Visit note: camera multirotor, 100 a year

The customer supplies aerial filming equipment to integrators, who add their own gimbal and camera and sell the result to film crews. They need a multirotor ready to fly apart from the camera. Their crews lose time on site to loose cables and wrongly fitted arms.

What they ask for:
- Size: the 800 mm class, measured between motor axes across the diagonal.
- Payload: 2 kg. Mass without it, batteries included: 6.5 kg at most.
- Thrust: at least 1.7 times the loaded weight at nominal battery voltage. With any one motor stopped it must still hold height and land.
- Hover: 8 minutes loaded, with a fifth of the charge left.
- Gimbal: theirs clamp to two 12 mm round bars, 155 mm apart, running fore and aft. They hang up to 340 mm below the bars' axes and need 12 V at 1.5 A.
- Transport: the aircraft goes into a case of 750 x 500 x 650 mm inside. Its arms may fold, or come off and travel separately.
- Set-up: one person readies the arms by hand, without tools and without joining cables. An arm must not go on in the wrong place or upside down.
- Repair: a motor is changed on site with hand keys and no soldering. Their workshops stock motors with four M3 holes on a 25 mm circle.
- Landing: level, at three times the loaded weight, on grass or gravel.
- Weather: dry and dusty, -5 to 40 °C.

Cost: the frame, without motors, electronics and batteries, should cost no more than 1,500 euros to make at this volume. They will not pay for moulds for the frame's main structure.

Processes and suppliers are open.

The designer's answer:

I start from weight. I allow 6.1 kg ready to fly, so 8.1 kg with the camera, or 79 N. The thrust target is then 135 N, and one dead motor must not bring the aircraft down.

**Eight rotors inside 800 mm**

Four single rotors lose at once: when one stops, nothing holds up its corner. Eight rotors in one plane sit only 2 × 400 × sin 22.5° = 306 mm apart, which limits them to 11 inch propellers. At the same speed those give (11/16)⁴ = 0.22 of a 16 inch propeller's thrust. Four arms with a rotor above and one below leave 566 mm between neighbours. With 16 inch propellers the tips clear by 160 mm.

I take 28 N per rotor on full packs at 25.2 V. A coaxial pair gives only about 1.6 times one rotor, which is the price of this layout. At 22.2 V the total is 28 × (22.2/25.2)² × 1.6 × 4 = 139 N, or 1.75 times the weight. With one motor stopped at the 19.8 V landing threshold, its partner gives 17 N. The opposite arm matches that on its rotor of the other hand, and the other two arms give 28 N each. That is 90 N against 79.

The bought 330 rpm/V outrunner drives its propeller directly. Its torque constant is 0.029 N m/A, so 15 A gives 0.43 N m rated and 21 A gives 0.6 N m peak. Full thrust takes the peak at about 6,900 rpm. Loaded hover, at 4,600 rpm, needs 0.6 × (4,600/6,900)² = 0.27 N m. Of its two 5 x 11 x 5 mm bearings, one carries the 28 N along the shaft.

Hover takes about 0.27 N m × 482 rad/s × 8 = 1.04 kW, say 1.2 kW with losses. Two six-cell 5,000 mAh packs hold 222 Wh. Four fifths of that lasts about 8.9 minutes.

**What the frame is made of**

A moulded shell is ruled out by the tooling. I use flat plates, straight tubes and small milled fittings. The cost aim also decides the laminate: plates and tubes are phenolic, not carbon, save the legs and their side plates. I take 7 GPa and 100 MPa for it, so strength is adequate except in the skids, and stiffness is poor.

The boom is an octagonal tube, 25 mm wide and 38 mm high with a 1.5 mm wall, so its deep side faces the thrust. Its second moment is about 27,000 mm⁴. A pair's 45 N, acting 272 mm from the boom's mouth, makes 12 N m and 12,200 × 19 / 27,000 = 9 MPa. The screw holes raise that locally, still with a wide margin.

The hub is two octagonal 2 mm plates, 242 mm across flats and 46 mm apart. Six short tubes lie between them: four for the arms and two for the legs. Each is held at 62 and 112 mm from the centre by clamp halves screwed to the plates. One clamp half serves 24 places, which keeps set-ups down. Bonded tubes would save screws, but a damaged root would then cost a hub.

**An arm that cannot go on wrong**

With arms fixed, the frame is 652 mm wide, 612 mm long even without propellers, and 547 mm high. No side of it passes the case's 500 mm, so the arms must fold or come off. A folding hinge only 25 mm wide turns 0.1 mm of wear into 1.1 mm at the motor, and it flexes six phase wires. I make the arms removable.

Each boom slides 57 mm over an aluminium spigot bonded into the hub's stub. One thumb screw below draws the two lower slants of the boom's bore onto the spigot, as onto a V block, so no play is left. At 0.4 N m by hand it pulls about 450 N. At 37 mm from the spigot's end that holds 16 N m, against the 12 that full thrust asks. A shouldered safety screw above seats on the spigot without pulling on the boom.

Two three-pole connectors mate as the arm slides home. Beside them, each stub has one code pin and its arm has pins in the other three places. On a wrong stub, pins meet end to end and the arm stops 11.5 mm short. Upside down it stops 5.5 mm short. The contacts do not reach either way.

At the tip a milled cap takes the two motor plates, each placed by two 3 mm pins 18 mm apart. The plates' heels stand 0.4 mm apart, so only the pins decide the motors' alignment. For a motor change, the end plate comes off, two screws between the plates come out, and the motor leaves on its plate. Its own plug follows through the cap's slot.

**Standing over a camera**

The rails hang 29 mm below the hub, with their axes 396 mm above the floor. They end 150 mm ahead of the hub's centre, 35 mm clear of the lower blades. Another 50 mm would give a gimbal more room to shift forward, but would leave only 12 mm. Retracting legs would clear the view, but they add drives and cost, so the legs are fixed. They are 16 x 2 mm tubes of aluminium 6061-T6, splayed 21.5° to skids 620 mm apart.

A level landing at three times the weight puts 119 N on each leg. At the socket's mouth that is 119 × 143 mm = 17 N m. On a section modulus of 275 mm³ it gives 62 MPa. If the ground does not grip, phenolic legs would spring outward by about 95 mm at the feet. They would then see 119 × 238 / 275 = 103 MPa, and their side plates 127 MPa of bearing pressure under the sockets' screws, both over the 100 I take for laminate. The rails would sink by some 53 mm and the foam feet by 8, more than the 56 mm under the gimbal.

So the legs and their side plates are aluminium, which is ten times as stiff, for some 0.1 kg more. The feet spring out by only some 6 mm, which gives 119 × (143 + 6) / 275 = 64 MPa in the legs and about 83 in the plates. The rails sink by some 3 mm, and with the foam's 8 that leaves about 45 mm under the gimbal. With the whole load on one skid, the leg sees 238 × (143 + 12) / 275 = 134 MPa and the plates about 170, against 240.

**Current and cables**

Each pack feeds through bullet plugs and a 100 A fuse to a distribution board in the hub. An 80 A fuse could blow at full throttle, which draws 84 A per pack. Plus and minus leads lie side by side so that their fields largely cancel at the compass. The eight speed controllers sit on the stubs, with fins upright in the open hub. The phase wires run inside the booms, with slack for a motor change. Throttle, 22.2 V and 12 V two-way leads each use a different plug series, so none fits another's socket. The 12 V socket is not in the model yet.

**Making and building a hundred**

Plates are routed from sheet and tubes are cut to length. Clamps, sockets and motor plates are milled, and posts and screws are turned. The connector holders are printed in nylon, since their side channels and ribs would need several milling set-ups. Only the small rubber end caps are pressed. Motors, propellers, controllers and avionics are bought.

Arms, stubs and legs are built separately. Stubs and legs go onto the bottom plate after the board, receiver, power module and lamp, then the top plate closes the hub. The other avionics, trays and rails follow, then the arms, propellers and packs. The top plate lifts off over the battery leads once the fuses are peeled off and the lead clips emptied.

**Check against the note**

- 800 mm class: met, 800 mm.
- Payload of 2 kg: not shown yet, as the thrust sum passes by only 3% on estimates. A pair's thrust must be measured first; then to be tested in flight and in landing.
- Mass: 6.1 kg estimated against 6.5, about 0.25 kg of it cable; to be weighed.
- Thrust: 1.75 against 1.7 by calculation, which leaves room for only 0.2 kg more; to be tested.
- One motor stopped: 90 N against 79 at 19.8 V, with the camera's weight under the hub's centre; the control response is to be tested.
- Hover: about 8.9 minutes against 8; to be tested.
- Gimbal: met for the 12 mm rails at 155 mm and the height at rest, 396 mm. The power board still needs its 12 V, 1.5 A regulator and socket drawn; that supply and the clearance left in a hard landing are to be tested.
- Case: met, 652 x 394 x 547 mm with the arms off and the packs on, against 750 x 500 x 650.
- Arms by hand, no cables, no wrong fit: met. The screws are not captive and can be dropped, so each must get a retainer.
- Motor change and 25 mm hole circle: met for a spare motor that had its plug and propeller adapter fitted in the workshop.
- Landing: met by calculation on even ground, with 44 MPa in the skids against 100; open on gravel until they are aluminium. On ground without grip, 64 MPa in the legs and about 83 MPa of bearing pressure where the leg sockets' screws pass their side plates, against 240; both to be drop tested.
- Dust and temperature: to be tested. The motor bearings have only shields; if dust gets in, sealed ones of the same size must replace them.
- Cost: not costed; the frame must be quoted against the 1,500 euros. The octagonal laminate tubes are no stock section, so their supplier must say whether they need a mould. Phenolic laminate and the repeated clamp serve it.

The main weak spot is stiffness. An arm bends at about 24 N/mm with 0.5 kg at its tip, so it rings near 35 Hz. Hover starts at 67 Hz, so the rotors run through that resonance on every start. If tests show trouble, carbon tube of the same section is the remedy, at more cost. Landing on one skid first can double the load on that side. The leg holds it, but the laminate skid sees 119 × 63.5 / 85.5 = 88 MPa against 100, so a stone under one foam foot, which doubles that to 177, could break it. The skids must become aluminium too, which bears 240.

Full throttle draws 84 A per pack through plugs that carry only 60 A steadily, so it is for short bursts only. If a fuse does blow in flight, the other must carry up to 168 A, and the aircraft can fall. This is unsolved: the flight controller must then hold the draw below 100 A, for which each pack needs a current sensor. Loaded hover takes about 54 A. The rails' front ends pass 35 mm from the lower blades, so gimbal clamps must not stand more than 20 mm outside the rails there; the customer has yet to be asked whether theirs do. There is no stop button: the pilot disarms by radio, then pulls the pack plugs.

design.py (build123d, millimetres) builds the pieces and their assembly, and ends with product, the parts list, where each made piece names the folder of its shop programs. Its other words: bodies: what moves as one, the first standing still; joins: how the copies of a body hold; joints: a tree, each at 0 in the pose drawn; cables: drawn only; order: each copy with the way it comes from, and how far; show: about six seconds of the product at work; yearly: how many are made in a year; spec: the ratings, loads, sizes and flows of such a product; drives: what moves each axis; tools: tool points with their payload; balances: it walks, flies, swims or balances. Part 1 of 3:

FILE: design.py
"""Coaxial X8 camera multirotor: 800 mm diagonal, detachable octagonal booms, fixed T-legs. The nose is toward -y."""

import math

from build123d import *


# ---------------------------------------------------------------- layout
HUB_Z = 450  # the booms' axes above the floor
MOTOR_R = 400
ARM_ANGLES = (-45, -135, 135, 45)  # front right, front left, rear left, rear right
ROTOR_NAMES = [f"{arm} {level}" for arm in ("front right", "front left", "rear left", "rear right") for level in ("upper", "lower")]
ROTOR_SPINS = (-1, 1, 1, -1, -1, 1, 1, -1)  # seen from above, 1 is counter-clockwise
BLADE_ANGLES = (28, 30, -23, -28, 43, 44, -40, -41)

# ---------------------------------------------------------------- threads and fits
PITCH = {2.5: 0.45, 3: 0.5, 4: 0.7, 6: 1.0}
M25_CLEAR, M3_CLEAR, M4_CLEAR = 2.7, 3.2, 4.5
DRILL_POINT = 118
CLAMP_PLAY, REAMED_PLAY = 0.05, 0.03  # on diameter, before a clamp is drawn shut: bored or milled, and reamed
SLIP = 0.15  # a side, between a tube and what slides on or in it
LEAD_IN, ARM_LEAD_IN = 0.3, 0.8
PRINT_PLAY = 0.2  # a side
PILOT_PIN, PILOT_PRESS, PILOT_SLIP = (3, 8), 2.98, 3.02  # ISO 2338 m6, and its reamed holes

PLATE_T, HUB_FLATS, HUB_GAP, HUB_CORNER = 2, 242, 46, 6
PLATE_TOP = HUB_GAP / 2 + PLATE_T
WINDOW_R = 2
ROUND_WINDOWS = ((82, 25, 34), (50, 19, 23))  # out, across, diameter
EDGE_WINDOW, EDGE_HOLE = (97, 12), (116, 40)
TIE_SLOT = (38, 56, 4)  # from, to, width
CENTRE_WINDOW = 24
OUTER_WINDOW = ((62, 45), (95, 14), (103, 14), (103, 38), (88, 38), (72, 55))
INNER_WINDOW = ((42, 8), (85, 8), (58, 35), (42, 19))
SPOKE_SLOT, BOOM_SLOT = (70, 100, 6), (70, 102, 8)
POST_D, POST_WAIST, POST_END, POST_TAPER, POST_THREAD = 6, 4.8, 6, 3, 7
DECK_POSTS, DECK_RIM, DECK_HOLLOW = (60, 64), 5, 5
TRAY_X, TRAY_W, TRAY_L, TRAY_CORNER, TRAY_RISE = 100, 66, 162, 5, 19
TRAY_POSTS = (20, 108)
TRAY_CORNER_WINDOW = (22.5, 67.5, 14, 19)  # x, y, width, length
TRAY_WINDOW, TRAY_WINDOW_PITCH = (30, 22), 32
EDGE_GROMMET = (1.2, 1.5, 1)  # wall, lip, the lip's thickness
PAD_W, PAD_L, PAD_T = 46, 96, 3  # lifts the pack off the tray's screw heads

BOOM_W, BOOM_H, BOOM_FLAT, BOOM_CORNER = 25, 38, 6.5, 3
BOOM_WALL = 1.5
CLAMP_RS, LEG_CLAMP_RS = (62, 112), (130, 170)
CLAMP_T, CLAMP_WALL, CLAMP_BEVEL, CLAMP_SCREWS = 7, 3, 2, 20
STUB_FROM, STUB_TO, BOOM_TO, LEG_STUB_TO = CLAMP_RS[0] - CLAMP_T / 2, 128, 370, 174
SLEEVE_TO, SLEEVE_WALL = 163, 2  # it is bonded flush with the boom's mouth, which stops on the stub
# The lower thumb screw alone clamps an arm: it draws the two lower slants of the boom's bore onto the spigot's, as onto a V block, which leaves no play either way.
# Its 450 N, 37 mm from the spigot's end, hold 16 N m shut, and full thrust asks 12. The upper one is a safety screw, which seats on the spigot and pulls on nothing.
SPIGOT_FROM, SPIGOT_TO, SPIGOT_BORE, SPIGOT_RELIEF = 95, 185, (18, 24, 3), 0.3
SPIGOT_SCREW_R, SET_SCREW_R, BLOCK_SCREW_R = 122, 178, 198  # from below; they place the spigot, the socket block and the plug block
THUMB_R, THUMB_SHANK, THUMB_COLLAR, THUMB_WING = 148, 10, (9, 2.5), (16, 7, 9)  # wing: span, thickness, height
THUMB_RELIEF, THUMB_STEP = (3, 1.3), 0.2  # the thread's relief, and how far the wing's flats run into the collar
SAFETY_D, SAFETY_CLEAR = 6, 6.5  # the safety screw's shoulder, and its hole
WAVE_WASHER = (4.3, 9, 0.5)  # DIN 137
CLAMP_GAP = 0.3  # the screws draw the ears together, which sets the squeeze on the tube
PLATE_THREAD = 10  # runs out on the seat's corner flat
CLAMP_SIDE = BOOM_W / 2 + CLAMP_WALL
EAR_X, EAR_END, EAR_H, EAR_FILLET = 20, 23.3, 6, 1.7
CAP_FROM, CAP_TO, CAP_BOLT_R = 358, 374, 364
CAP_PLAY = 0.05  # a side, for adhesive
CRUSH_TUBE, CRUSH_HOLE = (M3_CLEAR, 5, BOOM_W), 5.1  # round the cross bolt, through both walls of the boom
CAP_SCREWS, CAP_PINS = (8, 6), (18, 8)
WIRE_SLOT, WIRE_Z = (12.8, 5.8), 14.4  # passes a motor's plug
GROMMET_BORE, GROMMET_LIP, GROMMET_SPLIT = (9.6, 2.4), (0.6, 0.8), 0.2  # lip: reach, thickness
SLEEVE_GROW = SLIP + SLEEVE_WALL
SLEEVE_TOP, SPIGOT_TOP = BOOM_H / 2 + SLEEVE_GROW, BOOM_H / 2 - BOOM_WALL - SPIGOT_RELIEF
SAFETY_L = SLEEVE_TOP + WAVE_WASHER[2] - SPIGOT_TOP

# ---------------------------------------------------------------- the arm joint's plugs, which mate as the arm slides home; all inside the boom
MR30, MR30_POLES, MR30_PIN = (12, 5.4), 3.5, 2  # the standard MR30 three-pole connector: outline, pitch, contact
MR30_BODY, MR30_NOSE, MR30_SHROUD, MR30_GROOVE = 12, 6, 0.7, (1.6, 0.8, 4)  # grip groove: width, depth, its middle from the back
MR30_PLUG_L, MR30_PLAY, MR30_ACROSS = 16, 0.05, 6.1
BLOCK_NOSE, BLOCK_SHANK, BLOCK_GAP = 5, 12, 0.5
BLOCK_TAPER = (0.4, 2.8)  # inside the spigot's outline at root and tip: the nose leads a boom that starts 2 off centre past the spigot's end face
SOCKET_FACE = SPIGOT_TO + BLOCK_NOSE
PLUG_FACE = SOCKET_FACE + BLOCK_GAP
SET_SCREW_L, BLOCK_PILOT = 8, (2.3, 8.8)
# Stub k has a pin in code hole k, and its arm has pins in the other three: on another stub, or upside down, an arm stops short of its screw holes and contacts.
CODE_YS, CODE_PIN, CODE_MOUTH, CODE_SEAT = (-6, -1, 4, 9), (2, 18), (3, 6), (2.1, 12)  # diameter, and length or depth
MOTOR_PLUG_FROM, MOTOR_PLUG_L = 326, MR30_BODY + MR30_PLUG_L

# ---------------------------------------------------------------- motor mounts
MOUNT_Z, MOUNT_T, MOUNT_HEEL = 11, 5, 8  # the motors' seats lie this far above and below the boom's axis
HEEL_GAP = 0.4  # between the heels of an arm's two motor plates, so that only their pins place them
MOUNT_H = MOUNT_Z - HEEL_GAP / 2
MOUNT_ROOT, MOUNT_NOSE = CAP_TO - MOTOR_R, 20
MOUNT_OUTLINE = ((MOUNT_ROOT, 12), (-7, 19), (7, 19), (MOUNT_NOSE, 7.5))
MOUNT_RELIEF, MOUNT_VENT, MOUNT_THREAD = 13, (13.5, 6), 5.8
MOTOR_COUNTERBORE = (6, 1)  # the screws end 1.6 short of the coils
END_W, END_T, END_SCREWS, END_SLOT = 15, 3, (8, 17), (9, 3.6)

# ---------------------------------------------------------------- outrunner, 18 slots and 24 poles, bought complete and balanced; heights from its seat
MOTOR_PCD = 25  # the standard pattern of four M3 on a 25 mm circle
FOOT_T, FOOT_LOBE, FOOT_HUB, FOOT_FILLET = 5, 7, 19, 3.3
TUBE_D, TUBE_SHOULDER, TUBE_BORE = 15, 17, 9.5
BEARING_BORE, BEARING_D, BEARING_W, BEARING_LAND = 5, 11, 5, 6.9  # 685ZZ
STATOR_D, STATOR_FROM, STATOR_TO, STATOR_SLOTS = 40, 8, 22, 18
STATOR_YOKE, TOOTH_W, TOOTH_TIP, SLOT_OPENING = 20.4, 2.4, 1.2, 1.6
COIL_INNER, COIL_OUTER, COIL_HEAD, COIL_GAP = 10.8, 18.5, 2.4, 1.2
LEAD_OUT = (-17, -13, 10)  # from, to, width
MAGNETS, MAGNET_GAP, AIR_GAP = 24, 1, 0.3
BELL_D, BELL_FROM, BELL_RIM, BELL_TOP, BELL_BEVEL = 46, 7, 28, 30, 1.2
RING_BORE, RING_GROOVES, RING_GROOVE = 43.6, 4, (1.1, 0.3, 4)  # groove: width, depth, pitch
BELL_WEB, BELL_HUB, BELL_HUB_FROM, BELL_NOSE, BELL_SKIRT = 26.5, 15, 22.8, 6.8, 41  # the skirt lines the flux ring down to the magnets
BELL_WINDOW = (16.7, 6.4, 60)  # radius, width, angle
BOND = 0.04  # on diameter, for adhesive
SHAFT_FROM, SHAFT_TO = -2.4, 31.5
GRUB_Z, SHAFT_FLAT = 24.9, (2.1, 4)  # flat: from the axis, length
SHIM_D, SHIM_T = 7, 0.3
CLIP_GROOVE, CLIP_D, CLIP_T, CLIP_THROAT = 4, 9, 0.7, 3.2  # DIN 6799
ADAPTER_D, ADAPTER_T, ADAPTER_PCD, ADAPTER_SEAT, ADAPTER_PILOT = 25, 1.8, 19, (13.5, 4.2), (5.02, 2)  # seat and pilot: diameter, height
DRIVE_D, DRIVE_FLATS, DRIVE_CORNER, DRIVE_H = 7.93, 6.42, 1.4, 3.6  # for the 8 mm propeller bore with two flats
STUD_L, STUD_RELIEF = 7.7, (4.6, 1.5)  # M6
NUT_D, NUT_H, NUT_THREAD = 17.4, 11.5, 8.6
NUT_FLATS, NUT_LOCK_Z = 16, 3.5  # for a spanner; a nylon-tipped screw in one flat locks the nut on the stud

# ---------------------------------------------------------------- propeller: 16 x 5.5 inch, hot-pressed carbon, bought
PROP_HUB_D, PROP_HUB_T, PROP_BORE, PROP_FLATS, PROP_BORE_CORNER = 20, 4.2, 8, 6.5, 1.3
PROP_EDGE, PROP_CAMBER = 0.7, 0.03
BLADE = (  # radius; leading edge ahead, high; trailing edge ahead, high; thickness
    (6, 7.5, 0, -7.5, 0, 3.6),
    (18, 7.5, 1.4, -8.5, -0.7, 3.8),
    (31, 9, 6.2, -12.5, -2, 3.8),
    (46, 11, 10.2, -17, -2.6, 3.6),
    (66, 12.5, 10.6, -21, -2.5, 3.4),
    (90, 13, 8.2, -22, -2.1, 3.1),
    (118, 13, 5.8, -19.5, -1.3, 2.7),
    (146, 12.5, 4.2, -15.5, -0.3, 2.3),
    (170, 11.5, 3.7, -11, 0.9, 1.9),
    (187, 9.5, 3.7, -7.5, 1.9, 1.6),
    (197, 6.5, 3.9, -5.5, 2.8, 1.3),
    (203, 1.5, 4.2, -4.5, 3.6, 1.1),
)
PROP_SEAT = BELL_TOP + ADAPTER_SEAT[1]

SKID_X, SKID_D, SKID_L = 310, 10, 390
LEG_WALL, SKID_WALL, RAIL_WALL = 2, 2, 1.5
FOAM_D, FOAM_L, FOAM_FROM, FOAM_GRIP = 32, 110, 19, 1.5
FOAM_GROOVES, FOAM_GROOVE = 7, (3, 1.5)  # width, depth
SKID_Z = FOAM_D / 2
LEG_D, LEG_SPLAY, LEG_TOP_Z = 16, 21.5, 402
LEG_SPAN = (LEG_TOP_Z - SKID_Z) / math.cos(math.radians(LEG_SPLAY))  # from the skid's axis to the socket's screws
LEG_TOP_X = SKID_X - LEG_SPAN * math.sin(math.radians(LEG_SPLAY))
COLLAR_D, LUG_W, LUG_SCREW, LUG_END, LUG_FILLET, SLIT = 21, 11, 13.5, 17, 3.3, 1
SOCKET_BLOCK, SOCKET_OUT, SOCKET_SCREWS, SOCKET_L, SOCKET_FLOOR, SOCKET_PINCH = 10, 14, 20, 24, 2, 20
SOCKET_WAY = 12
SOCKET_SAW = (40, -24, -25)  # the slitting saw's diameter and where its axis stops
SOCKET_BAND, BAND_ROOT = 9, 2  # a cross slit, sawn to past the leg's axis, frees this band of the collar for the pinch screw to close
TEE_W, TEE_TOP, TEE_FLOOR, TEE_NECK, TEE_LUG_FROM, TEE_PINCH = 16, 30, 14.5, (11.5, 15), 21, (7.6, 25.5)
LEG_L = LEG_SPAN - TEE_FLOOR + SOCKET_FLOOR
CHEEK_SCREW_Z, CHEEK_THREAD = -18, 4.8
CHEEK_OUTLINE = ((125, -10.5), (125, -39), (145, -60), (173.5, -48.5), (178, -28), (178, -10.5), (164, -10.5), (161, -12.5), (139, -12.5), (136, -10.5))
CHEEK_SLOTS = ((138, -35, 9), (144, -35, 13), (150, -37, 10), (156, -36, 9), (144, -19, 7), (150, -19, 7), (156, -19, 7))  # x, z, length
CHEEK_SLOT_W, CHEEK_HOLE_XS, CHEEK_HOLE_Z = 3, (138, 162), -25
RAIL_D, RAIL_PITCH, RAIL_DROP, RAIL_FRONT, RAIL_L = 12, 155, 29, -150, 250  # the standard gimbal rails: 12 mm at 155 mm
HANGER_Y, HANGER_T, HANGER_W, HANGER_SCREWS, HANGER_RING = 50, 7, 22, 14, 18
HANGER_LUG, HANGER_SLIT, HANGER_PINCH, HANGER_WINDOW = (12, 15), 2.4, 11.5, (14, 9)
END_CAP_L, END_CAP_WALL, END_CAP_END, END_CAP_GRIP = 16, 1.3, 2, 0.6

# ---------------------------------------------------------------- electrics
PACK, PACK_CORNER, PACK_WRAP, PACK_MOUTH = (47, 148, 47), 4, 0.8, (38, 11)
PACK_AT = (-7, -6)  # pack and leads together lie centred on the tray
PLUG_D, PLUG_FROM, PLUG_TO, PLUG_ZS = 10, -48, -4, (27, 17)  # red, black; above the tray; drawn plugged in, as in flight
PLUG_X = PACK_AT[0] + PACK[0] / 2 + PLUG_D / 2
FUSE, FUSE_X, FUSE_Y = (13, 62, 12), 102.5, -14  # on the top plate, under each tray
MAIN_D, PAIR_PITCH, PACK_LEAD_Z = 5, 5.5, 38  # 10 AWG; each pack's plus and minus lie side by side all the way, so that their fields cancel at the compass
LEAD_CLIP, MINUS_X, MINUS_FROM, MINUS_RISE = (24, 1.2, 3.8), 92, -40, 4  # length, wall, mouth; it holds the minus lead along the fuse
STRAP_W, STRAP_T, STRAP_YS = 30, 1.2, (-16, 30)
GPS_D, GPS_H, GPS_PORT_Z = 50, 9, 3
IMU, IMU_Y, IMU_PAD_T, IMU_PORT_Z = (28, 41, 28), -3.5, 3, 6
PLUG_PROUD = 3  # how far a plug stands out of its case
CONTROLLER, CONTROLLER_Y = (51, 38, 15), 72
CONTROLLER_PORTS = (-12, -1, 7)  # along each end
RECEIVER, RECEIVER_AT, RECEIVER_PORT, ANTENNA = (36, 20, 12), (28, 106), 0, (2, 45, 30)  # antenna: diameter, length, splay
POWER_MODULE, POWER_MODULE_AT, MODULE_PORTS = (28, 40, 10), (-8, 87), (8, -8)  # ports: supply, CAN
LAMP, LAMP_AT = (25, 18, 7), (-32, 111)
ESC, ESC_FROM, ESC_FINS = (40, 14, 24), 67, (8, 4, 2.8, 8)  # one on each side of a stub, in the open hub; fins: count, pitch, gap, depth
TIE, TIE_HEAD, TIE_GAPS = (2.5, 1), (4.5, 3.5), (1, 6)  # width and thickness; side and height; which gaps between the fins the ties lie in
BOARD_FLATS, BOARD_T, BOARD_SCREWS, SPACER = 90, 2, 30.5, (5.5, 7)  # the standard 30.5 mm stack pattern
BATTERY_PADS, BATTERY_HOLE = 10, 3.6
POWER_PLUG, POWER_PLUG_AT, POWER_PINS, POWER_PIN_HOLE = (10.2, 5.2, 14), (36, 6), 5, 1.8  # XT30; out, across
SIGNAL_PLUG, SIGNAL_PLUG_AT = (6, 4.5, 8), (33, 13.5)  # JST PH
MODULE_PLUG, MODULE_PINS = (7.4, 5.8, 9.8), 2.5  # JST XH
THROTTLE_PLUG, THROTTLE_Y, MODULE_PLUG_Y, PAYLOAD_PLUG_Y = (22, 4.5, 8), 40, 33, -38
BOARD_Z = -HUB_GAP / 2 + SPACER[1]


# ================================================================ features
class TappedHole(BasePartObject):
    """A blind metric thread below the location, with the core drill's run-out and point."""

    def __init__(self, size, depth, mode=Mode.SUBTRACT):
        core, drilled = (size - PITCH[size]) / 2, depth + 1.5 * PITCH[size]
        point = core / math.tan(math.radians(DRILL_POINT / 2))
        outline = Wire.make_polygon([(0, 0, 0), (size / 2, 0, 0), (size / 2, 0, -depth), (core, 0, -depth), (core, 0, -drilled), (0, 0, -drilled - point)])
        super().__init__(Solid.revolve(Face(outline), 360, Axis.Z), mode=mode)


class Bore(BasePartObject):
    """A flat-bottomed or through hole below the location."""

    def __init__(self, d, depth, mode=Mode.SUBTRACT):
        super().__init__(Solid.make_cylinder(d / 2, depth, Plane.XY.offset(-depth)), mode=mode)


ON_FLOOR = (Align.CENTER, Align.CENTER, Align.MIN)


def facing(origin, normal):
    return Plane(origin, z_dir=normal).location


def rounded_polygon(points, radius):
    with BuildSketch() as shape:
        with BuildLine():
            Polyline(*points, close=True)
        make_face()
        fillet(shape.vertices(), radius)
    face = shape.sketch.faces()[0]
    return face if face.normal_at().Z > 0 else -face


def mirrored(half):
    """A closed outline from its half at +x."""
    return [*half, *[(-x, y) for x, y in reversed(half) if x]]


def boom_corners(grow=0):
    w, h, flat = BOOM_W / 2 + grow, BOOM_H / 2 + grow, BOOM_FLAT + grow * (2 - math.sqrt(2))
    return mirrored([(w - flat, -h), (w, flat - h), (w, h - flat), (w - flat, h)])


def boom_section(grow=0):
    """The octagonal outline, grown all round."""
    return rounded_polygon(boom_corners(grow), BOOM_CORNER + grow)


def turned(points):
    """The half section (radius, height) of a turned piece."""
    with BuildSketch(Plane.XZ) as half:
        with BuildLine():
            Polyline(*points, close=True)
        make_face()
    return half.sketch


def rectangle_corners(size):
    return [(sx * size[0] / 2, sy * size[1] / 2) for sx, sy in ((1, 1), (-1, 1), (-1, -1), (1, -1))]


def polar(out, across, angle):
    return tuple(Vector(out, across).rotate(Axis.Z, angle))[:2]


# ================================================================ hub
LEG_ANGLES = (0, 180)
CLAMP_HOLES = [polar(r, side * CLAMP_SCREWS / 2, a) for a in ARM_ANGLES + LEG_ANGLES for r in CLAMP_RS for side in (1, -1)]
HUB_POSTS = [(0, side * CLAMP_RS[1]) for side in (-1, 1)]
SPARE_HOLES = [(sx * CLAMP_SCREWS / 2, y) for _, y in HUB_POSTS for sx in (1, -1)] + [polar(EDGE_HOLE[0], side * EDGE_HOLE[1], a) for a in range(0, 360, 90) for side in (1, -1)]
TRAY_FEET = [(side * TRAY_X + x, y) for side in (1, -1) for x, y in rectangle_corners(TRAY_POSTS)]
HANGERS_AT = rectangle_corners((RAIL_PITCH, 2 * HANGER_Y))
HANGER_HOLES = [(x + side * HANGER_SCREWS / 2, y) for x, y in HANGERS_AT for side in (1, -1)]
BOARD_HOLES = rectangle_corners((BOARD_SCREWS, BOARD_SCREWS))


def octagon_plate(flats, corner):
    with BuildSketch() as outline:
        RegularPolygon(flats / 2, 8, major_radius=False, rotation=22.5)
        fillet(outline.vertices(), corner)
    return outline.sketch


def radial_slots(slot, count, start=0):
    with BuildSketch() as slots:
        with PolarLocations((slot[0] + slot[1]) / 2, count, start):
            SlotOverall(slot[1] - slot[0], slot[2])
    return slots.sketch


def window_pairs(points, count, start=0):
    left, right = (rounded_polygon([(u, side * v) for u, v in points], WINDOW_R) for side in (1, -1))
    with BuildSketch() as windows:
        with PolarLocations(0, count, start):
            add([left, right])
    return windows.sketch


def make_top_plate():
    with BuildPart() as plate:
        extrude(octagon_plate(HUB_FLATS, HUB_CORNER), PLATE_T)
        for windows in (window_pairs(OUTER_WINDOW, 4), window_pairs(INNER_WINDOW, 2, 90), radial_slots(SPOKE_SLOT, 4), radial_slots(BOOM_SLOT, 4, 45)):
            extrude(windows, PLATE_T, mode=Mode.SUBTRACT)
        with Locations(*CLAMP_HOLES, *HUB_POSTS, *SPARE_HOLES, *TRAY_FEET, *rectangle_corners(DECK_POSTS)):
            Hole(M3_CLEAR / 2)
    return plate.part


def make_bottom_plate():
    with BuildPart() as plate:
        extrude(octagon_plate(HUB_FLATS, HUB_CORNER), PLATE_T)
        with BuildSketch():
            Circle(CENTRE_WINDOW / 2)
            with PolarLocations(EDGE_WINDOW[0], 4):
                Circle(EDGE_WINDOW[1] / 2)
            for out, across, d in ROUND_WINDOWS:
                with PolarLocations(out, 4), Locations((0, across), (0, -across)):
                    Circle(d / 2)
        extrude(amount=PLATE_T, mode=Mode.SUBTRACT)
        extrude(radial_slots(TIE_SLOT, 4), PLATE_T, mode=Mode.SUBTRACT)
        key_holes = [polar(CLAMP_RS[1], side * EAR_X, a) for a in ARM_ANGLES for side in (1, -1)]  # a key reaches each outer clamp's lower screw through one of a pair
        with Locations(*CLAMP_HOLES, *HUB_POSTS, *SPARE_HOLES, *BOARD_HOLES, *HANGER_HOLES, *key_holes):
            Hole(M3_CLEAR / 2)
    return plate.part


def make_deck():
    w, l = (side + 2 * DECK_RIM for side in DECK_POSTS)
    with BuildPart() as deck:
        with BuildSketch():
            RectangleRounded(w, l, DECK_RIM)
            for span, reach, start in ((l, w / 2, 0), (w, l / 2, 90)):
                chord = span - 4 * DECK_RIM
                radius = DECK_HOLLOW / 2 + chord**2 / (8 * DECK_HOLLOW)
                with PolarLocations(reach - DECK_HOLLOW + radius, 2, start):
                    Circle(radius, mode=Mode.SUBTRACT)
        extrude(amount=PLATE_T)
        with Locations(*rectangle_corners(DECK_POSTS)):
            Hole(M3_CLEAR / 2)
    return deck.part


def make_tray():
    x, y, w, l = TRAY_CORNER_WINDOW
    with BuildPart() as tray:
        with BuildSketch():
            RectangleRounded(TRAY_W, TRAY_L, TRAY_CORNER)
            with GridLocations(2 * x, 2 * y, 2, 2):
                RectangleRounded(w, l, WINDOW_R + 1, mode=Mode.SUBTRACT)
            with GridLocations(0, TRAY_WINDOW_PITCH, 1, 3):
                RectangleRounded(*TRAY_WINDOW, TRAY_CORNER, mode=Mode.SUBTRACT)
        extrude(amount=PLATE_T)
        with Locations(*rectangle_corners(TRAY_POSTS)):
            Hole(M3_CLEAR / 2)
    return tray.part


def make_edge_grommet():
    """Lines the tray's window that the battery leads pass; z = 0 is the tray's underside."""
    (*_, w, l), (wall, lip, thick) = TRAY_CORNER_WINDOW, EDGE_GROMMET
    with BuildPart() as grommet:
        for grow, start, end, mode in ((0, 0, PLATE_T, Mode.ADD), (lip, -thick, 0, Mode.ADD), (lip, PLATE_T, PLATE_T + thick, Mode.ADD), (-wall, -thick, PLATE_T + thick, Mode.SUBTRACT)):
            with BuildSketch(Plane.XY.offset(start)):
                RectangleRounded(w + 2 * grow, l + 2 * grow, WINDOW_R + 1 + grow)
            extrude(amount=end - start, mode=mode)
    return grommet.part


def make_pad(w=PAD_W, l=PAD_L, t=PAD_T):
    with BuildPart() as pad:
        with BuildSketch():
            RectangleRounded(w, l, 3)
        extrude(amount=t)
    return pad.part


def make_imu_pad():
    return make_pad(*IMU[:2], IMU_PAD_T)


def post_profile(length):
    r, waist = POST_D / 2, POST_WAIST / 2
    half = [(r - LEAD_IN, 0), (r, LEAD_IN), (r, POST_END), (waist, POST_END + POST_TAPER)]
    half = half if length > 2 * (POST_END + POST_TAPER) + POST_D else half[:2]
    return half + [(x, length - z) for x, z in reversed(half)]


def make_long_post():
    with BuildPart() as post:
        revolve(turned([(0, 0), *post_profile(HUB_GAP), (0, HUB_GAP)]), Axis.Z)
        with Locations(Pos(0, 0, HUB_GAP), Rot(180, 0, 0)):
            TappedHole(3, POST_THREAD)
    return post.part


def make_short_post():
    with BuildPart() as post:
        revolve(turned([(0, 0), *post_profile(TRAY_RISE), (0, TRAY_RISE)]), Axis.Z)
        with Locations(Pos(0, 0, TRAY_RISE), Rot(180, 0, 0)):
            TappedHole(3, POST_THREAD)
    return post.part


# ================================================================ booms; their length lies along z, their height along y
TOP, BOTTOM, FLANKS = (0, 1, 0), (0, -1, 0), ((1, 0, 0), (-1, 0, 0))


def octagon_tube(outside, inside, start, end, holes=(), lead_in=None):
    """holes: (place along it, the wall that it passes, diameter). lead_in: "inside" or "outside" its outer end."""
    with BuildPart() as tube:
        extrude(Pos(0, 0, start) * outside, end - start)
        extrude(Pos(0, 0, start) * inside, end - start, mode=Mode.SUBTRACT)
        if lead_in:
            rim = tube.faces().sort_by(Axis.Z)[-1]
            chamfer((rim.inner_wires()[0] if lead_in == "inside" else rim.outer_wire()).edges(), ARM_LEAD_IN)
        for z, wall, d in holes:
            with Locations(facing((0, 0, z), -Vector(wall))):
                Bore(d, BOOM_H)
    return tube.part


THUMB_HOLES = [(THUMB_R, TOP, SAFETY_CLEAR), (THUMB_R, BOTTOM, M4_CLEAR)]
STUB_HOLES = [(SPIGOT_SCREW_R, BOTTOM, M3_CLEAR)]
BOOM_HOLES = [*THUMB_HOLES, (BLOCK_SCREW_R, BOTTOM, M3_CLEAR), *((CAP_BOLT_R, wall, CRUSH_HOLE) for wall in FLANKS)]
SPIGOT_THREADS = [(THUMB_R, TOP, 4), (THUMB_R, BOTTOM, 4), (SPIGOT_SCREW_R, BOTTOM, 3), (SET_SCREW_R, BOTTOM, 3)]


def make_stub():
    return octagon_tube(boom_section(), boom_section(-BOOM_WALL), STUB_FROM, STUB_TO, STUB_HOLES)


def make_leg_stub():
    return octagon_tube(boom_section(), boom_section(-BOOM_WALL), STUB_FROM, LEG_STUB_TO)


def make_boom():
    return octagon_tube(boom_section(), boom_section(-BOOM_WALL), STUB_TO, BOOM_TO, BOOM_HOLES)


def make_sleeve():
    return octagon_tube(boom_section(SLEEVE_GROW), boom_section(SLIP), STUB_TO, SLEEVE_TO, THUMB_HOLES, "inside")


def spigot_section(inset=0):
    """Its two lower slants lie on the tube's bore; its sides, crowns and upper slants stand clear."""
    w, h = BOOM_W / 2 - BOOM_WALL - SLIP - inset, SPIGOT_TOP - inset
    seat, clear = (x - y for x, y in (boom_corners(-BOOM_WALL - inset - relief)[0] for relief in (0, SPIGOT_RELIEF)))
    return rounded_polygon(mirrored([(seat - h, -h), (w, w - seat), (w, clear - w), (clear - h, h)]), BOOM_CORNER - BOOM_WALL)


def spigot_bore(inset=0):
    w, h, radius = SPIGOT_BORE
    return rounded_polygon(rectangle_corners((w - 2 * inset, h - 2 * inset)), radius - inset)


def make_spigot():
    return octagon_tube(spigot_section(), spigot_bore(), SPIGOT_FROM, SPIGOT_TO, SPIGOT_THREADS, "outside")


def winged_screw(shoulder):
    """An M4 thumb screw. shoulder: the half section from the thread's relief to the collar, whose underside is z = 0."""
    (collar, rise), (span, thick, high), (neck, relief), seat = THUMB_COLLAR, THUMB_WING, THUMB_RELIEF, shoulder[0][1]
    with BuildPart() as screw:
        revolve(turned([(0, -THUMB_SHANK), (1.5, -THUMB_SHANK), (2, 0.5 - THUMB_SHANK), (2, seat - relief), (neck / 2, seat - relief), (neck / 2, seat), *shoulder, (collar / 2, rise),
                        (span / 2, rise), (span / 2, rise + high - 1), (span / 2 - 1, rise + high), (0, rise + high)]), Axis.Z)
        with Locations((0, thick / 2 + span / 2, rise - THUMB_STEP), (0, -thick / 2 - span / 2, rise - THUMB_STEP)):
            Box(2 * span, span, span, align=ON_FLOOR, mode=Mode.SUBTRACT)
    return screw.part


THUMB_SHOULDER = [(THUMB_COLLAR[0] / 2, 0)]
SAFETY_SHOULDER = [(SAFETY_D / 2, -SAFETY_L), (SAFETY_D / 2, 0), *THUMB_SHOULDER]


def make_thumb_screw():
    return winged_screw(THUMB_SHOULDER)


def make_safety_screw():
    return winged_screw(SAFETY_SHOULDER)


def plug_holder(body, plug_length):
    """The body, behind its mating face at z = 0, with the code holes and with a channel in each side, whose rib lies in a connector's grip groove."""
    (high, wide), (groove, deep, from_back) = MR30, MR30_GROOVE
    floor, rib = MR30_ACROSS - wide / 2 - PRINT_PLAY, from_back - plug_length
    with BuildPart() as holder:
        add(body)
        for start, end, step in ((MR30_NOSE, rib + groove / 2 - PRINT_PLAY, 0), (0, -BOOM_H, deep), (rib - groove / 2 + PRINT_PLAY, -BOOM_H, 0)):
            with BuildSketch(Plane.XY.offset(start)):
                with PolarLocations(floor + step, 2):
                    Rectangle(BOOM_W, high + 2 * (PRINT_PLAY - step), align=(Align.MIN, Align.CENTER))
            extrude(amount=end - start, mode=Mode.SUBTRACT)
        with Locations(*[(0, y) for y in CODE_YS]):
            Bore(*CODE_MOUTH)
            Bore(*CODE_SEAT)
    return holder.part


def make_socket_block():
    """The spigot's tapered nose, which carries the two phase sockets; they float in it by their play."""
    with BuildPart() as body:
        loft([Pos(0, 0, -BLOCK_NOSE) * spigot_section(BLOCK_TAPER[0]), spigot_section(BLOCK_TAPER[1])])
        extrude(Pos(0, 0, -BLOCK_NOSE) * spigot_bore(PRINT_PLAY), -BLOCK_SHANK)
        chamfer(body.faces().sort_by(Axis.Z)[0].edges(), ARM_LEAD_IN)
        with Locations(facing((0, PRINT_PLAY - SPIGOT_TOP, SET_SCREW_R - SOCKET_FACE), BOTTOM)):
            Bore(M3_CLEAR, SET_SCREW_L)
    return plug_holder(body.part, MR30_BODY)


def make_plug_block():
    """Lies on the floor of the boom's bore, and carries the two phase plugs."""
    with BuildPart() as body:
        extrude(Pos(0, -PRINT_PLAY) * boom_section(-BOOM_WALL - PRINT_PLAY), -MR30_PLUG_L)
        chamfer(body.faces().sort_by(Axis.Z)[0].edges(), ARM_LEAD_IN)
        with Locations(facing((0, BOOM_WALL - BOOM_H / 2, PLUG_FACE - BLOCK_SCREW_R), BOTTOM)):
            Bore(*BLOCK_PILOT)
    return plug_holder(body.part, MR30_PLUG_L)


def clamp_half(top, bevel, holes=()):
    """Half a boom clamp: one ear passes a screw and the other takes one. holes: further threads (location, depth)."""
    outline = mirrored([(EAR_END, CLAMP_GAP / 2), (EAR_END, EAR_H), (CLAMP_SIDE, EAR_H), (CLAMP_SIDE, top - bevel), (CLAMP_SIDE - bevel, top)])
    seat = Pos(0, -CLAMP_PLAY / 2) * boom_section(CLAMP_PLAY / 2)  # free at the sides, bearing on the tube's crown
    with BuildPart() as clamp:
        with BuildSketch() as profile:
            Polygon(*outline, align=None)
            fillet([v for v in profile.vertices() if math.isclose(abs(v.X), CLAMP_SIDE) and math.isclose(v.Y, EAR_H)], EAR_FILLET)
            add(seat, mode=Mode.SUBTRACT)
        extrude(amount=CLAMP_T / 2, both=True)
        for x, d in ((EAR_X, M3_CLEAR), (-EAR_X, 3)):
            with Locations(facing((x, EAR_H, 0), (0, 1, 0))):
                Bore(d, EAR_H)
        for place, depth in holes:
            with Locations(place):
                TappedHole(3, depth)
    return clamp.part


def make_hub_clamp():
    return clamp_half(HUB_GAP / 2, CLAMP_BEVEL, [(facing((side * CLAMP_SCREWS / 2, HUB_GAP / 2, 0), (0, 1, 0)), PLATE_THREAD) for side in (1, -1)])


def make_leg_clamp():
    return clamp_half(HUB_GAP / 2, CLAMP_BEVEL, [(facing((side * CLAMP_SIDE, -CHEEK_SCREW_Z, 0), (side, 0, 0)), CHEEK_THREAD) for side in (1, -1)])


def make_leg_clamp_top():
    return clamp_half(BOOM_H / 2 + CLAMP_WALL, BOOM_FLAT + CLAMP_WALL / 2)


def make_tip_cap():
    with BuildPart() as cap:
        extrude(boom_section(SLEEVE_GROW), CAP_TO - CAP_FROM)
        extrude(boom_section(CAP_PLAY), BOOM_TO - CAP_FROM, mode=Mode.SUBTRACT)
        chamfer(cap.faces().sort_by(Axis.Z)[0].edges(), LEAD_IN)
        with BuildSketch(Plane.XY.offset(BOOM_TO - CAP_FROM)):
            with Locations((0, WIRE_Z), (0, -WIRE_Z)):
                SlotOverall(*WIRE_SLOT)
            with Locations(*rectangle_corners(CAP_SCREWS)):
                Circle(3 / 2)
            with Locations(*rectangle_corners(CAP_PINS)):
                Circle(PILOT_PRESS / 2)
        extrude(amount=CAP_TO - BOOM_TO, mode=Mode.SUBTRACT)
        with Locations(facing((0, 0, CAP_BOLT_R - CAP_FROM), (1, 0, 0))):
            Hole(M3_CLEAR / 2)
    return cap.part


# ================================================================ motor mount
MOTOR_HOLES = [polar(MOTOR_PCD / 2, 0, a) for a in range(45, 360, 90)]


def make_motor_plate():
    """The motor's seat is z = 0; the heel ends just short of the boom's axis, clear of the other plate's.

    Two pins in the tip cap set its roll about the boom. Its two screws are driven between the plates once the end plate is off;
    the motor then comes away on its plate, and draws its grommet and plug out through the cap.
    """
    outline = rounded_polygon([*MOUNT_OUTLINE, *[(x, -y) for x, y in reversed(MOUNT_OUTLINE)]], 1)
    with BuildPart() as plate:
        extrude(outline, -MOUNT_H)
        with Locations((MOUNT_ROOT + MOUNT_HEEL, 0, -MOUNT_T)):
            Box(2 * BELL_D, BELL_D, MOUNT_Z, align=(Align.MIN, Align.CENTER, Align.MAX), mode=Mode.SUBTRACT)
        Hole(MOUNT_RELIEF / 2)
        with Locations((0, MOUNT_VENT[0]), (0, -MOUNT_VENT[0])):
            Hole(MOUNT_VENT[1] / 2)
        with Locations(*[facing((x, y, -MOUNT_T), (0, 0, -1)) for x, y in MOTOR_HOLES]):
            Bore(M3_CLEAR, MOUNT_T)
            Bore(*MOTOR_COUNTERBORE)
        with Locations(*[facing((MOUNT_ROOT, side * CAP_SCREWS[0] / 2, CAP_SCREWS[1] / 2 - MOUNT_Z), (-1, 0, 0)) for side in (1, -1)]):
            Bore(M3_CLEAR, MOUNT_HEEL)
        with Locations(*[facing((MOUNT_ROOT, side * CAP_PINS[0] / 2, CAP_PINS[1] / 2 - MOUNT_Z), (-1, 0, 0)) for side in (1, -1)]):
            Bore(PILOT_SLIP, MOUNT_HEEL)
        with Locations(*[facing((MOUNT_NOSE, side * END_SCREWS[0] / 2, -MOUNT_T / 2), (1, 0, 0)) for side in (1, -1)]):
            TappedHole(2.5, MOUNT_THREAD)
    return plate.part


def make_end_plate():
    with BuildPart() as plate:
        with BuildSketch():
            RectangleRounded(END_W, 2 * MOUNT_Z, 2)
            SlotOverall(*END_SLOT, rotation=90, mode=Mode.SUBTRACT)
        extrude(amount=END_T)
        with Locations(*rectangle_corners(END_SCREWS)):
            Hole(M25_CLEAR / 2)
    return plate.part


# ================================================================ motor
ADAPTER_HOLES = [polar(ADAPTER_PCD / 2, 0, a) for a in (60, 180, 300)]


def foot_outline():
    with BuildSketch() as foot:
        Circle(FOOT_HUB / 2)
        for angle in (45, 135):
            SlotCenterToCenter(MOTOR_PCD, FOOT_LOBE, rotation=angle)
        fillet([v for v in foot.vertices() if math.isclose(math.hypot(v.X, v.Y), FOOT_HUB / 2) and abs(v.Y) > 1], FOOT_FILLET / 2)
    return foot.sketch


def make_motor_base():
    seat, tube = BEARING_D / 2, (TUBE_D - BOND) / 2
    with BuildPart() as base:
        extrude(foot_outline(), FOOT_T)
        revolve(turned([(0, FOOT_T), (TUBE_SHOULDER / 2, FOOT_T), (TUBE_SHOULDER / 2, STATOR_FROM), (tube, STATOR_FROM), (tube, STATOR_TO - LEAD_IN), (tube - LEAD_IN, STATOR_TO), (0, STATOR_TO)]), Axis.Z)
        bore = [(seat + LEAD_IN, 0), (seat, LEAD_IN), (seat, BEARING_W), (TUBE_BORE / 2, BEARING_W)]
        revolve(turned([(0, 0), *bore, *[(r, STATOR_TO - z) for r, z in reversed(bore)], (0, STATOR_TO)]), Axis.Z, mode=Mode.SUBTRACT)
        with Locations(*MOTOR_HOLES):
            Hole(3 / 2)
    return base.part


def stator_section():
    with BuildSketch() as stamping:
        Circle(STATOR_D / 2)
        Circle(STATOR_D / 2 - TOOTH_TIP, mode=Mode.SUBTRACT)
        with PolarLocations(STATOR_D / 2, STATOR_SLOTS, 180 / STATOR_SLOTS):
            Rectangle(3 * TOOTH_TIP, SLOT_OPENING, mode=Mode.SUBTRACT)
        with PolarLocations(0, STATOR_SLOTS):
            Rectangle(STATOR_D / 2 - TOOTH_TIP / 2, TOOTH_W, align=(Align.MIN, Align.CENTER))
        Circle(STATOR_YOKE / 2)
        Circle(TUBE_D / 2, mode=Mode.SUBTRACT)
    return Pos(0, 0, STATOR_FROM) * stamping.sketch


def make_stator():
    with BuildPart() as stator:
        extrude(stator_section(), STATOR_TO - STATOR_FROM)
    return stator.part


def make_winding():
    low, high = STATOR_FROM - COIL_HEAD, STATOR_TO + COIL_HEAD
    with BuildPart() as winding:
        revolve(turned([(COIL_INNER, low), (COIL_OUTER - 1, low), (COIL_OUTER, low + 1), (COIL_OUTER, high - 1), (COIL_OUTER - 1, high), (COIL_INNER, high)]), Axis.Z)
        with PolarLocations(COIL_INNER + 1.5, STATOR_SLOTS, 180 / STATOR_SLOTS):
            Box(COIL_OUTER, COIL_GAP, 2 * BELL_TOP, align=(Align.MIN, Align.CENTER, Align.CENTER), mode=Mode.SUBTRACT)
        extrude(stator_section(), STATOR_TO - STATOR_FROM, mode=Mode.SUBTRACT)
        with Locations(((LEAD_OUT[0] + LEAD_OUT[1]) / 2, 0, 1.5)):
            Box(LEAD_OUT[1] - LEAD_OUT[0], LEAD_OUT[2], low - 1, align=ON_FLOOR)
    return winding.part


def make_magnets():
    outer, inner = (RING_BORE - BOND) / 2, STATOR_D / 2 + AIR_GAP
    with BuildPart() as magnets:
        with BuildSketch(Plane.XY.offset(STATOR_FROM)):
            Circle(outer)
            Circle(inner, mode=Mode.SUBTRACT)
            with PolarLocations(outer - 0.3, MAGNETS):
                Rectangle(2, MAGNET_GAP, align=(Align.MAX, Align.CENTER), mode=Mode.SUBTRACT)
        extrude(amount=STATOR_TO - STATOR_FROM)
    return magnets.part


RING_GROOVE_ZS = [(BELL_FROM + BELL_RIM) / 2 + (k - (RING_GROOVES - 1) / 2) * RING_GROOVE[2] for k in range(RING_GROOVES)]


def make_flux_ring():
    r, bore, (width, depth, _) = BELL_D / 2, RING_BORE / 2, RING_GROOVE
    grooves = [point for z in RING_GROOVE_ZS for point in ((r, z - width / 2), (r - depth, z - width / 2), (r - depth, z + width / 2), (r, z + width / 2))]
    with BuildPart() as ring:
        revolve(turned([(bore, BELL_FROM), (r, BELL_FROM), *grooves, (r, BELL_RIM), (bore + LEAD_IN, BELL_RIM), (bore, BELL_RIM - LEAD_IN)]), Axis.Z)
    return ring.part


def make_bell():
    r, spigot, bore, (middle, width, angle) = BELL_D / 2, (RING_BORE - BOND) / 2, BEARING_BORE / 2, BELL_WINDOW
    with BuildPart() as bell:
        revolve(turned([(bore, STATOR_TO), (BELL_NOSE / 2, STATOR_TO), (BELL_NOSE / 2, BELL_HUB_FROM), (BELL_HUB / 2, BELL_HUB_FROM), (BELL_HUB / 2, BELL_WEB), (BELL_SKIRT / 2, BELL_WEB),
                        (BELL_SKIRT / 2, STATOR_TO), (spigot, STATOR_TO), (spigot, BELL_RIM), (r, BELL_RIM), (r, BELL_TOP - BELL_BEVEL), (r - BELL_BEVEL, BELL_TOP), (bore + LEAD_IN, BELL_TOP), (bore, BELL_TOP - LEAD_IN)]), Axis.Z)
        with BuildSketch(Plane.XY.offset(BELL_WEB)):
            with PolarLocations(0, 3):
                SlotArc(Edge.make_circle(middle, start_angle=-angle / 2, end_angle=angle / 2), width)
        extrude(amount=BELL_TOP - BELL_WEB, mode=Mode.SUBTRACT)
        with Locations(*[(x, y, BELL_TOP) for x, y in ADAPTER_HOLES]):
            Bore(2.5, BELL_TOP - BELL_WEB)
        with Locations(facing((BELL_HUB / 2, 0, GRUB_Z), (1, 0, 0))):
            Bore(2.5, BELL_HUB / 2)
    return bell.part


CLIP_Z = -SHIM_T - CLIP_T


def make_shaft():
    r, groove = BEARING_BORE / 2, CLIP_GROOVE / 2
    with BuildPart() as shaft:
        revolve(turned([(0, SHAFT_FROM), (r - LEAD_IN, SHAFT_FROM), (r, SHAFT_FROM + LEAD_IN), (r, CLIP_Z), (groove, CLIP_Z), (groove, -SHIM_T + 0.05), (r, -SHIM_T + 0.05),
                        (r, SHAFT_TO - LEAD_IN), (r - LEAD_IN, SHAFT_TO), (0, SHAFT_TO)]), Axis.Z)
        with Locations((SHAFT_FLAT[0], 0, GRUB_Z)):
            Box(r, 2 * r, SHAFT_FLAT[1], align=(Align.MIN, Align.CENTER, Align.CENTER), mode=Mode.SUBTRACT)
    return shaft.part


def two_flats(d, flats, corner):
    """The outline by which the adapter drives the propeller."""
    with BuildSketch() as outline:
        Circle(d / 2)
        Rectangle(d, flats, mode=Mode.INTERSECT)
        fillet([v for v in outline.vertices() if abs(v.Y) > 1], corner)
    return outline.sketch


def make_adapter():
    (seat, rise), (neck, relief) = ADAPTER_SEAT, STUD_RELIEF
    foot, drive = rise + DRIVE_H, two_flats(DRIVE_D, DRIVE_FLATS, DRIVE_CORNER)
    with BuildPart() as adapter:
        revolve(turned([(0, 0), (ADAPTER_D / 2, 0), (ADAPTER_D / 2, ADAPTER_T), (seat / 2, ADAPTER_T), (seat / 2, rise), (DRIVE_D / 2, rise), (DRIVE_D / 2, foot - LEAD_IN), (DRIVE_D / 2 - LEAD_IN, foot),
                        (neck / 2, foot), (neck / 2, foot + relief), (3, foot + relief), (3, foot + STUD_L - 0.7), (2.3, foot + STUD_L), (0, foot + STUD_L)]), Axis.Z)
        with BuildSketch(Plane.XY.offset(rise)):
            Circle(seat / 2)
            add(drive, mode=Mode.SUBTRACT)
        extrude(amount=DRIVE_H, mode=Mode.SUBTRACT)
        with Locations(Rot(180, 0, 0)):
            Bore(*ADAPTER_PILOT)
        with Locations(*ADAPTER_HOLES):
            Hole(M25_CLEAR / 2)
    return adapter.part


def make_dome_nut():
    r, flats = NUT_D / 2, NUT_FLATS
    with BuildPart() as nut:
        with BuildSketch(Plane.XZ):
            with BuildLine():
                Polyline((0, NUT_H), (0, 0), (r, 0), (r, NUT_H - r))
                RadiusArc((r, NUT_H - r), (0, NUT_H), -r)
            make_face()
        revolve(axis=Axis.Z)
        with Locations((0, flats / 2 + r / 2), (0, -flats / 2 - r / 2)):
            Box(NUT_D, r, NUT_H, align=ON_FLOOR, mode=Mode.SUBTRACT)
        with Locations(Rot(180, 0, 0)):
            Bore(6, NUT_THREAD)
            Bore(6 - PITCH[6], NUT_THREAD + 1.5 * PITCH[6])
        with Locations(facing((0, flats / 2, NUT_LOCK_Z), (0, 1, 0))):
            Bore(2.5, flats / 2)
    return nut.part


# ================================================================ propeller
CHORD_STEPS = (0, 0.03, 0.1, 0.22, 0.4, 0.6, 0.8, 1)


def blade_line(row, hand, side):
    """Points from the leading to the trailing edge: the back (side 1) or the face (-1)."""
    r, lead_y, lead_z, trail_y, trail_z, thick = row
    camber = PROP_CAMBER * (lead_y - trail_y) * min(1, (r - BLADE[0][0]) / BLADE[3][0])
    half = lambda u: PROP_EDGE / 2 + (thick - PROP_EDGE) * 1.3 * math.sqrt(u) * (1 - u)
    return [Vector(r, hand * (lead_y + (trail_y - lead_y) * u), lead_z + (trail_z - lead_z) * u + 4 * camber * u * (1 - u) + side * half(u)) for u in CHORD_STEPS]


def blade_section(row, hand):
    back, face = blade_line(row, hand, 1), blade_line(row, hand, -1)
    curve = lambda points: Edge.make_spline(points, parameters=[math.sqrt(u) for u in CHORD_STEPS])
    return Face(Wire([curve(back), Edge.make_line(back[-1], face[-1]), curve(face), Edge.make_line(face[0], back[0])]))


def make_propeller(hand):
    """hand 1 lifts when it turns counter-clockwise, seen from above."""
    blade, bore = Solid.make_loft([blade_section(row, hand).outer_wire() for row in BLADE]), two_flats(PROP_BORE, PROP_FLATS, PROP_BORE_CORNER)
    with BuildPart() as propeller:
        Cylinder(PROP_HUB_D / 2, PROP_HUB_T)
        with PolarLocations(0, 2):
            add(blade)
        extrude(bore, PROP_HUB_T, both=True, mode=Mode.SUBTRACT)
    return propeller.part


# ================================================================ landing gear
def collar_outline(turn):
    """A round socket with its pinch lug, which points along x turned by the angle."""
    with BuildSketch() as collar:
        Circle(COLLAR_D / 2)
        Rectangle(LUG_END, LUG_W, align=(Align.MIN, Align.CENTER))
        fillet([v for v in collar.vertices() if 0 < v.X < COLLAR_D / 2 and abs(v.Y) > 1], LUG_FILLET)
    return Rot(0, 0, turn) * collar.sketch

SOCKET_HOLES = [polar(side * SOCKET_SCREWS / 2, 0, LEG_SPLAY) for side in (1, -1)]
CHEEK_SCREWS = [(r, CHEEK_SCREW_Z) for r in LEG_CLAMP_RS] + [(LEG_TOP_X + x, LEG_TOP_Z - HUB_Z + z) for x, z in SOCKET_HOLES]


def make_cheek():
    with BuildPart() as cheek:
        extrude(rounded_polygon(CHEEK_OUTLINE, WINDOW_R), PLATE_T)
        with BuildSketch():
            for x, z, length in CHEEK_SLOTS:
                with Locations((x, z)):
                    SlotOverall(length, CHEEK_SLOT_W, rotation=90)
        extrude(amount=PLATE_T, mode=Mode.SUBTRACT)
        with Locations(*CHEEK_SCREWS, *[(x, CHEEK_SCREW_Z) for x in CHEEK_HOLE_XS], *[(x, CHEEK_HOLE_Z) for x in CHEEK_HOLE_XS + LEG_CLAMP_RS]):
            Hole(M3_CLEAR / 2)
    return cheek.part


def make_leg_socket():
    """The leg enters from -z; +x is outboard."""
    saw, saw_x, saw_z = SOCKET_SAW
    with BuildPart() as socket:
        with Locations(((SOCKET_OUT - LUG_END) / 2, 0)):
            Box(SOCKET_OUT + LUG_END, 2 * CLAMP_SIDE, SOCKET_BLOCK)
        extrude(collar_outline(180), -SOCKET_L)
        with Locations(facing((0, 0, -SOCKET_L), (0, 0, -1))):
            Bore(LEG_D + CLAMP_PLAY, SOCKET_L + SOCKET_FLOOR)
            Bore(SOCKET_WAY, SOCKET_L + SOCKET_BLOCK)
            CounterSinkHole(LEG_D / 2, (LEG_D + CLAMP_PLAY) / 2 + LEAD_IN, 1, 90)
        with Locations(*[facing((sx * SOCKET_SCREWS / 2, sy * CLAMP_SIDE, 0), (0, sy, 0)) for sx in (1, -1) for sy in (1, -1)]):
            TappedHole(3, CHEEK_THREAD)
        with Locations(facing((-LUG_SCREW, -LUG_W / 2, -SOCKET_PINCH), (0, -1, 0))):
            Bore(3, LUG_W)
            Bore(M3_CLEAR, LUG_W / 2)
        with BuildSketch(Plane.XZ):
            with Locations((saw_x, saw_z - saw / 2)):
                SlotCenterToCenter(saw, saw, rotation=90)
        extrude(amount=SLIT / 2, both=True, mode=Mode.SUBTRACT)
        with Locations((BAND_ROOT, 0, SOCKET_BAND - SOCKET_L)):
            Box(2 * COLLAR_D, 2 * COLLAR_D, SLIT, align=(Align.MAX, Align.CENTER, Align.MIN), mode=Mode.SUBTRACT)
    return socket.part


def tee_profile():
    """Seen along the skid."""
    with BuildSketch() as profile:
        Polygon(*mirrored([(TEE_W / 2, 0), (TEE_W / 2, TEE_NECK[0]), (COLLAR_D / 2, TEE_NECK[1]), (COLLAR_D / 2, TEE_TOP)]), align=None)
        fillet([v for v in profile.vertices() if math.isclose(v.Y, TEE_NECK[0])], LUG_FILLET)
        Circle(TEE_W / 2)
    return profile.sketch


def make_tee():
    """The skid runs along y through the origin; the leg enters from +z."""
    with BuildPart() as tee:
        extrude(Plane.XZ * tee_profile(), COLLAR_D / 2, both=True)
        with Locations((0, COLLAR_D / 2, TEE_LUG_FROM)):
            Box(COLLAR_D, LUG_END - COLLAR_D / 2, TEE_TOP - TEE_LUG_FROM, align=(Align.CENTER, Align.MIN, Align.MIN))
        with BuildSketch(Plane.XY.offset(TEE_FLOOR)):
            Rectangle(2 * COLLAR_D, 2 * COLLAR_D)
            add(collar_outline(90), mode=Mode.SUBTRACT)
        extrude(amount=TEE_TOP, mode=Mode.SUBTRACT)
        with Locations((0, 0, TEE_TOP)):
            Bore(LEG_D + CLAMP_PLAY, TEE_TOP - TEE_FLOOR)
            CounterSinkHole(LEG_D / 2, (LEG_D + CLAMP_PLAY) / 2 + LEAD_IN, 1, 90)
        with Locations(*[facing((0, side * COLLAR_D / 2, 0), (0, side, 0)) for side in (1, -1)]):
            CounterSinkHole((SKID_D + REAMED_PLAY) / 2, (SKID_D + REAMED_PLAY) / 2 + LEAD_IN, COLLAR_D, 90)
        for y, z, w in ((0, TEE_PINCH[0], TEE_W), (LUG_SCREW, TEE_PINCH[1], LUG_W)):
            with Locations(facing((w / 2, y, z), (1, 0, 0))):
                Bore(3, w + 1)
                Bore(M3_CLEAR, w / 2)
        Box(SLIT, 2 * COLLAR_D, TEE_TOP, align=ON_FLOOR, mode=Mode.SUBTRACT)
    return tee.part


def round_tube(d, wall, length):
    with BuildPart() as tube:
        with BuildSketch():
            Circle(d / 2)
            Circle(d / 2 - wall, mode=Mode.SUBTRACT)
        extrude(amount=length)
    return tube.part


def make_leg():
    return round_tube(LEG_D, LEG_WALL, LEG_L)


def make_skid():
    return round_tube(SKID_D, SKID_WALL, SKID_L)


def make_rail():
    return round_tube(RAIL_D, RAIL_WALL, RAIL_L)


FOAM_GROOVE_ZS = [FOAM_L * (k + 1) / (FOAM_GROOVES + 1) for k in range(FOAM_GROOVES)]


def make_foam_sleeve():
    r, bore, (width, depth) = FOAM_D / 2, (SKID_D - FOAM_GRIP) / 2, FOAM_GROOVE
    grooves = [point for z in FOAM_GROOVE_ZS for point in ((r, z - width / 2), (r - depth, z - width / 2), (r - depth, z + width / 2), (r, z + width / 2))]
    with BuildPart() as sleeve:
        revolve(turned([(bore, 0), (r, 0), *grooves, (r, FOAM_L), (bore, FOAM_L)]), Axis.Z)
    return sleeve.part


def end_cap(d):
    """The tube's end lies at z = 0, and the tube below it."""
    with BuildPart() as cap:
        with Locations((0, 0, END_CAP_END - END_CAP_L)):
            Cylinder((d - END_CAP_GRIP) / 2 + END_CAP_WALL, END_CAP_L, align=ON_FLOOR)
        fillet(cap.edges().sort_by(Axis.Z)[-1], END_CAP_END)
        Bore(d - END_CAP_GRIP, END_CAP_L)
    return cap.part


def make_skid_cap():
    return end_cap(SKID_D)


def make_rail_cap():
    return end_cap(RAIL_D)


def hanger_outline():
    (lug_w, lug_l), ring, head = HANGER_LUG, HANGER_RING / 2, HANGER_W / 2
    return rounded_polygon(mirrored([(lug_w / 2, -lug_l), (lug_w / 2, -7), (ring, -4), (ring, 8), (head, 18), (head, RAIL_DROP)]), EAR_FILLET)


def make_hanger():
    """The rail runs along z through the origin."""
    (lug_w, lug_l), (window_y, window_d), outline = HANGER_LUG, HANGER_WINDOW, hanger_outline()
    with BuildPart() as hanger:
        extrude(outline, HANGER_T / 2, both=True)
        with Locations(*[facing((0, 0, side * HANGER_T / 2), (0, 0, side)) for side in (1, -1)]):
            CounterSinkHole((RAIL_D + REAMED_PLAY) / 2, (RAIL_D + REAMED_PLAY) / 2 + LEAD_IN, HANGER_T, 90)
        with Locations((0, window_y)):
            Hole(window_d / 2)
        Box(HANGER_SLIT, lug_l, HANGER_T, align=(Align.CENTER, Align.MAX, Align.CENTER), mode=Mode.SUBTRACT)
        with Locations(*[facing((side * HANGER_SCREWS / 2, RAIL_DROP, 0), (0, 1, 0)) for side in (1, -1)]):
            TappedHole(3, POST_THREAD)
        with Locations(facing((lug_w / 2, -HANGER_PINCH, 0), (1, 0, 0))):
            Bore(3, lug_w)
            Bore(M3_CLEAR, lug_w / 2)
    return hanger.part


# ================================================================ electrics
def make_board():
    with BuildPart() as board:
        extrude(octagon_plate(BOARD_FLATS, 3), BOARD_T)
        with Locations(*BOARD_HOLES):
            Hole(M3_CLEAR / 2)
        with BuildSketch():
            with GridLocations(0, BATTERY_PADS, 1, 2):
                SlotCenterToCenter(BATTERY_PADS, BATTERY_HOLE)
            with PolarLocations(POWER_PLUG_AT[0], 4, ARM_ANGLES[0]), GridLocations(POWER_PINS, 2 * POWER_PLUG_AT[1], 2, 2):
                Circle(POWER_PIN_HOLE / 2)
        extrude(amount=BOARD_T, mode=Mode.SUBTRACT)
    return board.part


def make_cells(inset=PACK_WRAP):
    """The stack of six cells between its end pads."""
    with BuildPart() as cells:
        with Locations((0, 0, inset)):
            Box(*(side - 2 * inset for side in PACK), align=ON_FLOOR)
        fillet(cells.edges(), PACK_CORNER - inset)
    return cells.part


def make_pack_wrap():
    """The heat-shrink sleeve, which is open at both ends."""
    outside, inside = make_cells(0), make_cells()
    with BuildPart() as wrap:
        add(outside)
        add(inside, mode=Mode.SUBTRACT)
        with BuildSketch(Plane.XZ):
            with Locations((0, PACK[2] / 2)):
                RectangleRounded(PACK_MOUTH[0], PACK_MOUTH[0], PACK_MOUTH[1])
        extrude(amount=PACK[1], both=True, mode=Mode.SUBTRACT)
    return wrap.part


def make_pack_plug():
    r, length = PLUG_D / 2, PLUG_TO - PLUG_FROM
    half = [(r - 1.5, 0), (r, 4), (r, length / 2 - 0.5), (r - 0.6, length / 2 - 0.5)]
    with BuildPart() as plug:
        revolve(turned([(0, 0), *half, *[(x, length - z) for x, z in reversed(half)], (0, length)]), Axis.Z)
    return plug.part


def make_fuse():
    """A bolt-down fuse between two crimped lugs, in a shrunk sleeve."""
    with BuildPart() as fuse:
        Box(*FUSE, align=ON_FLOOR)
        fillet(fuse.edges().filter_by(Axis.Y), 3)
        chamfer([edge for face in fuse.faces().filter_by(Axis.Y) for edge in face.edges()], 2.5)
    return fuse.part
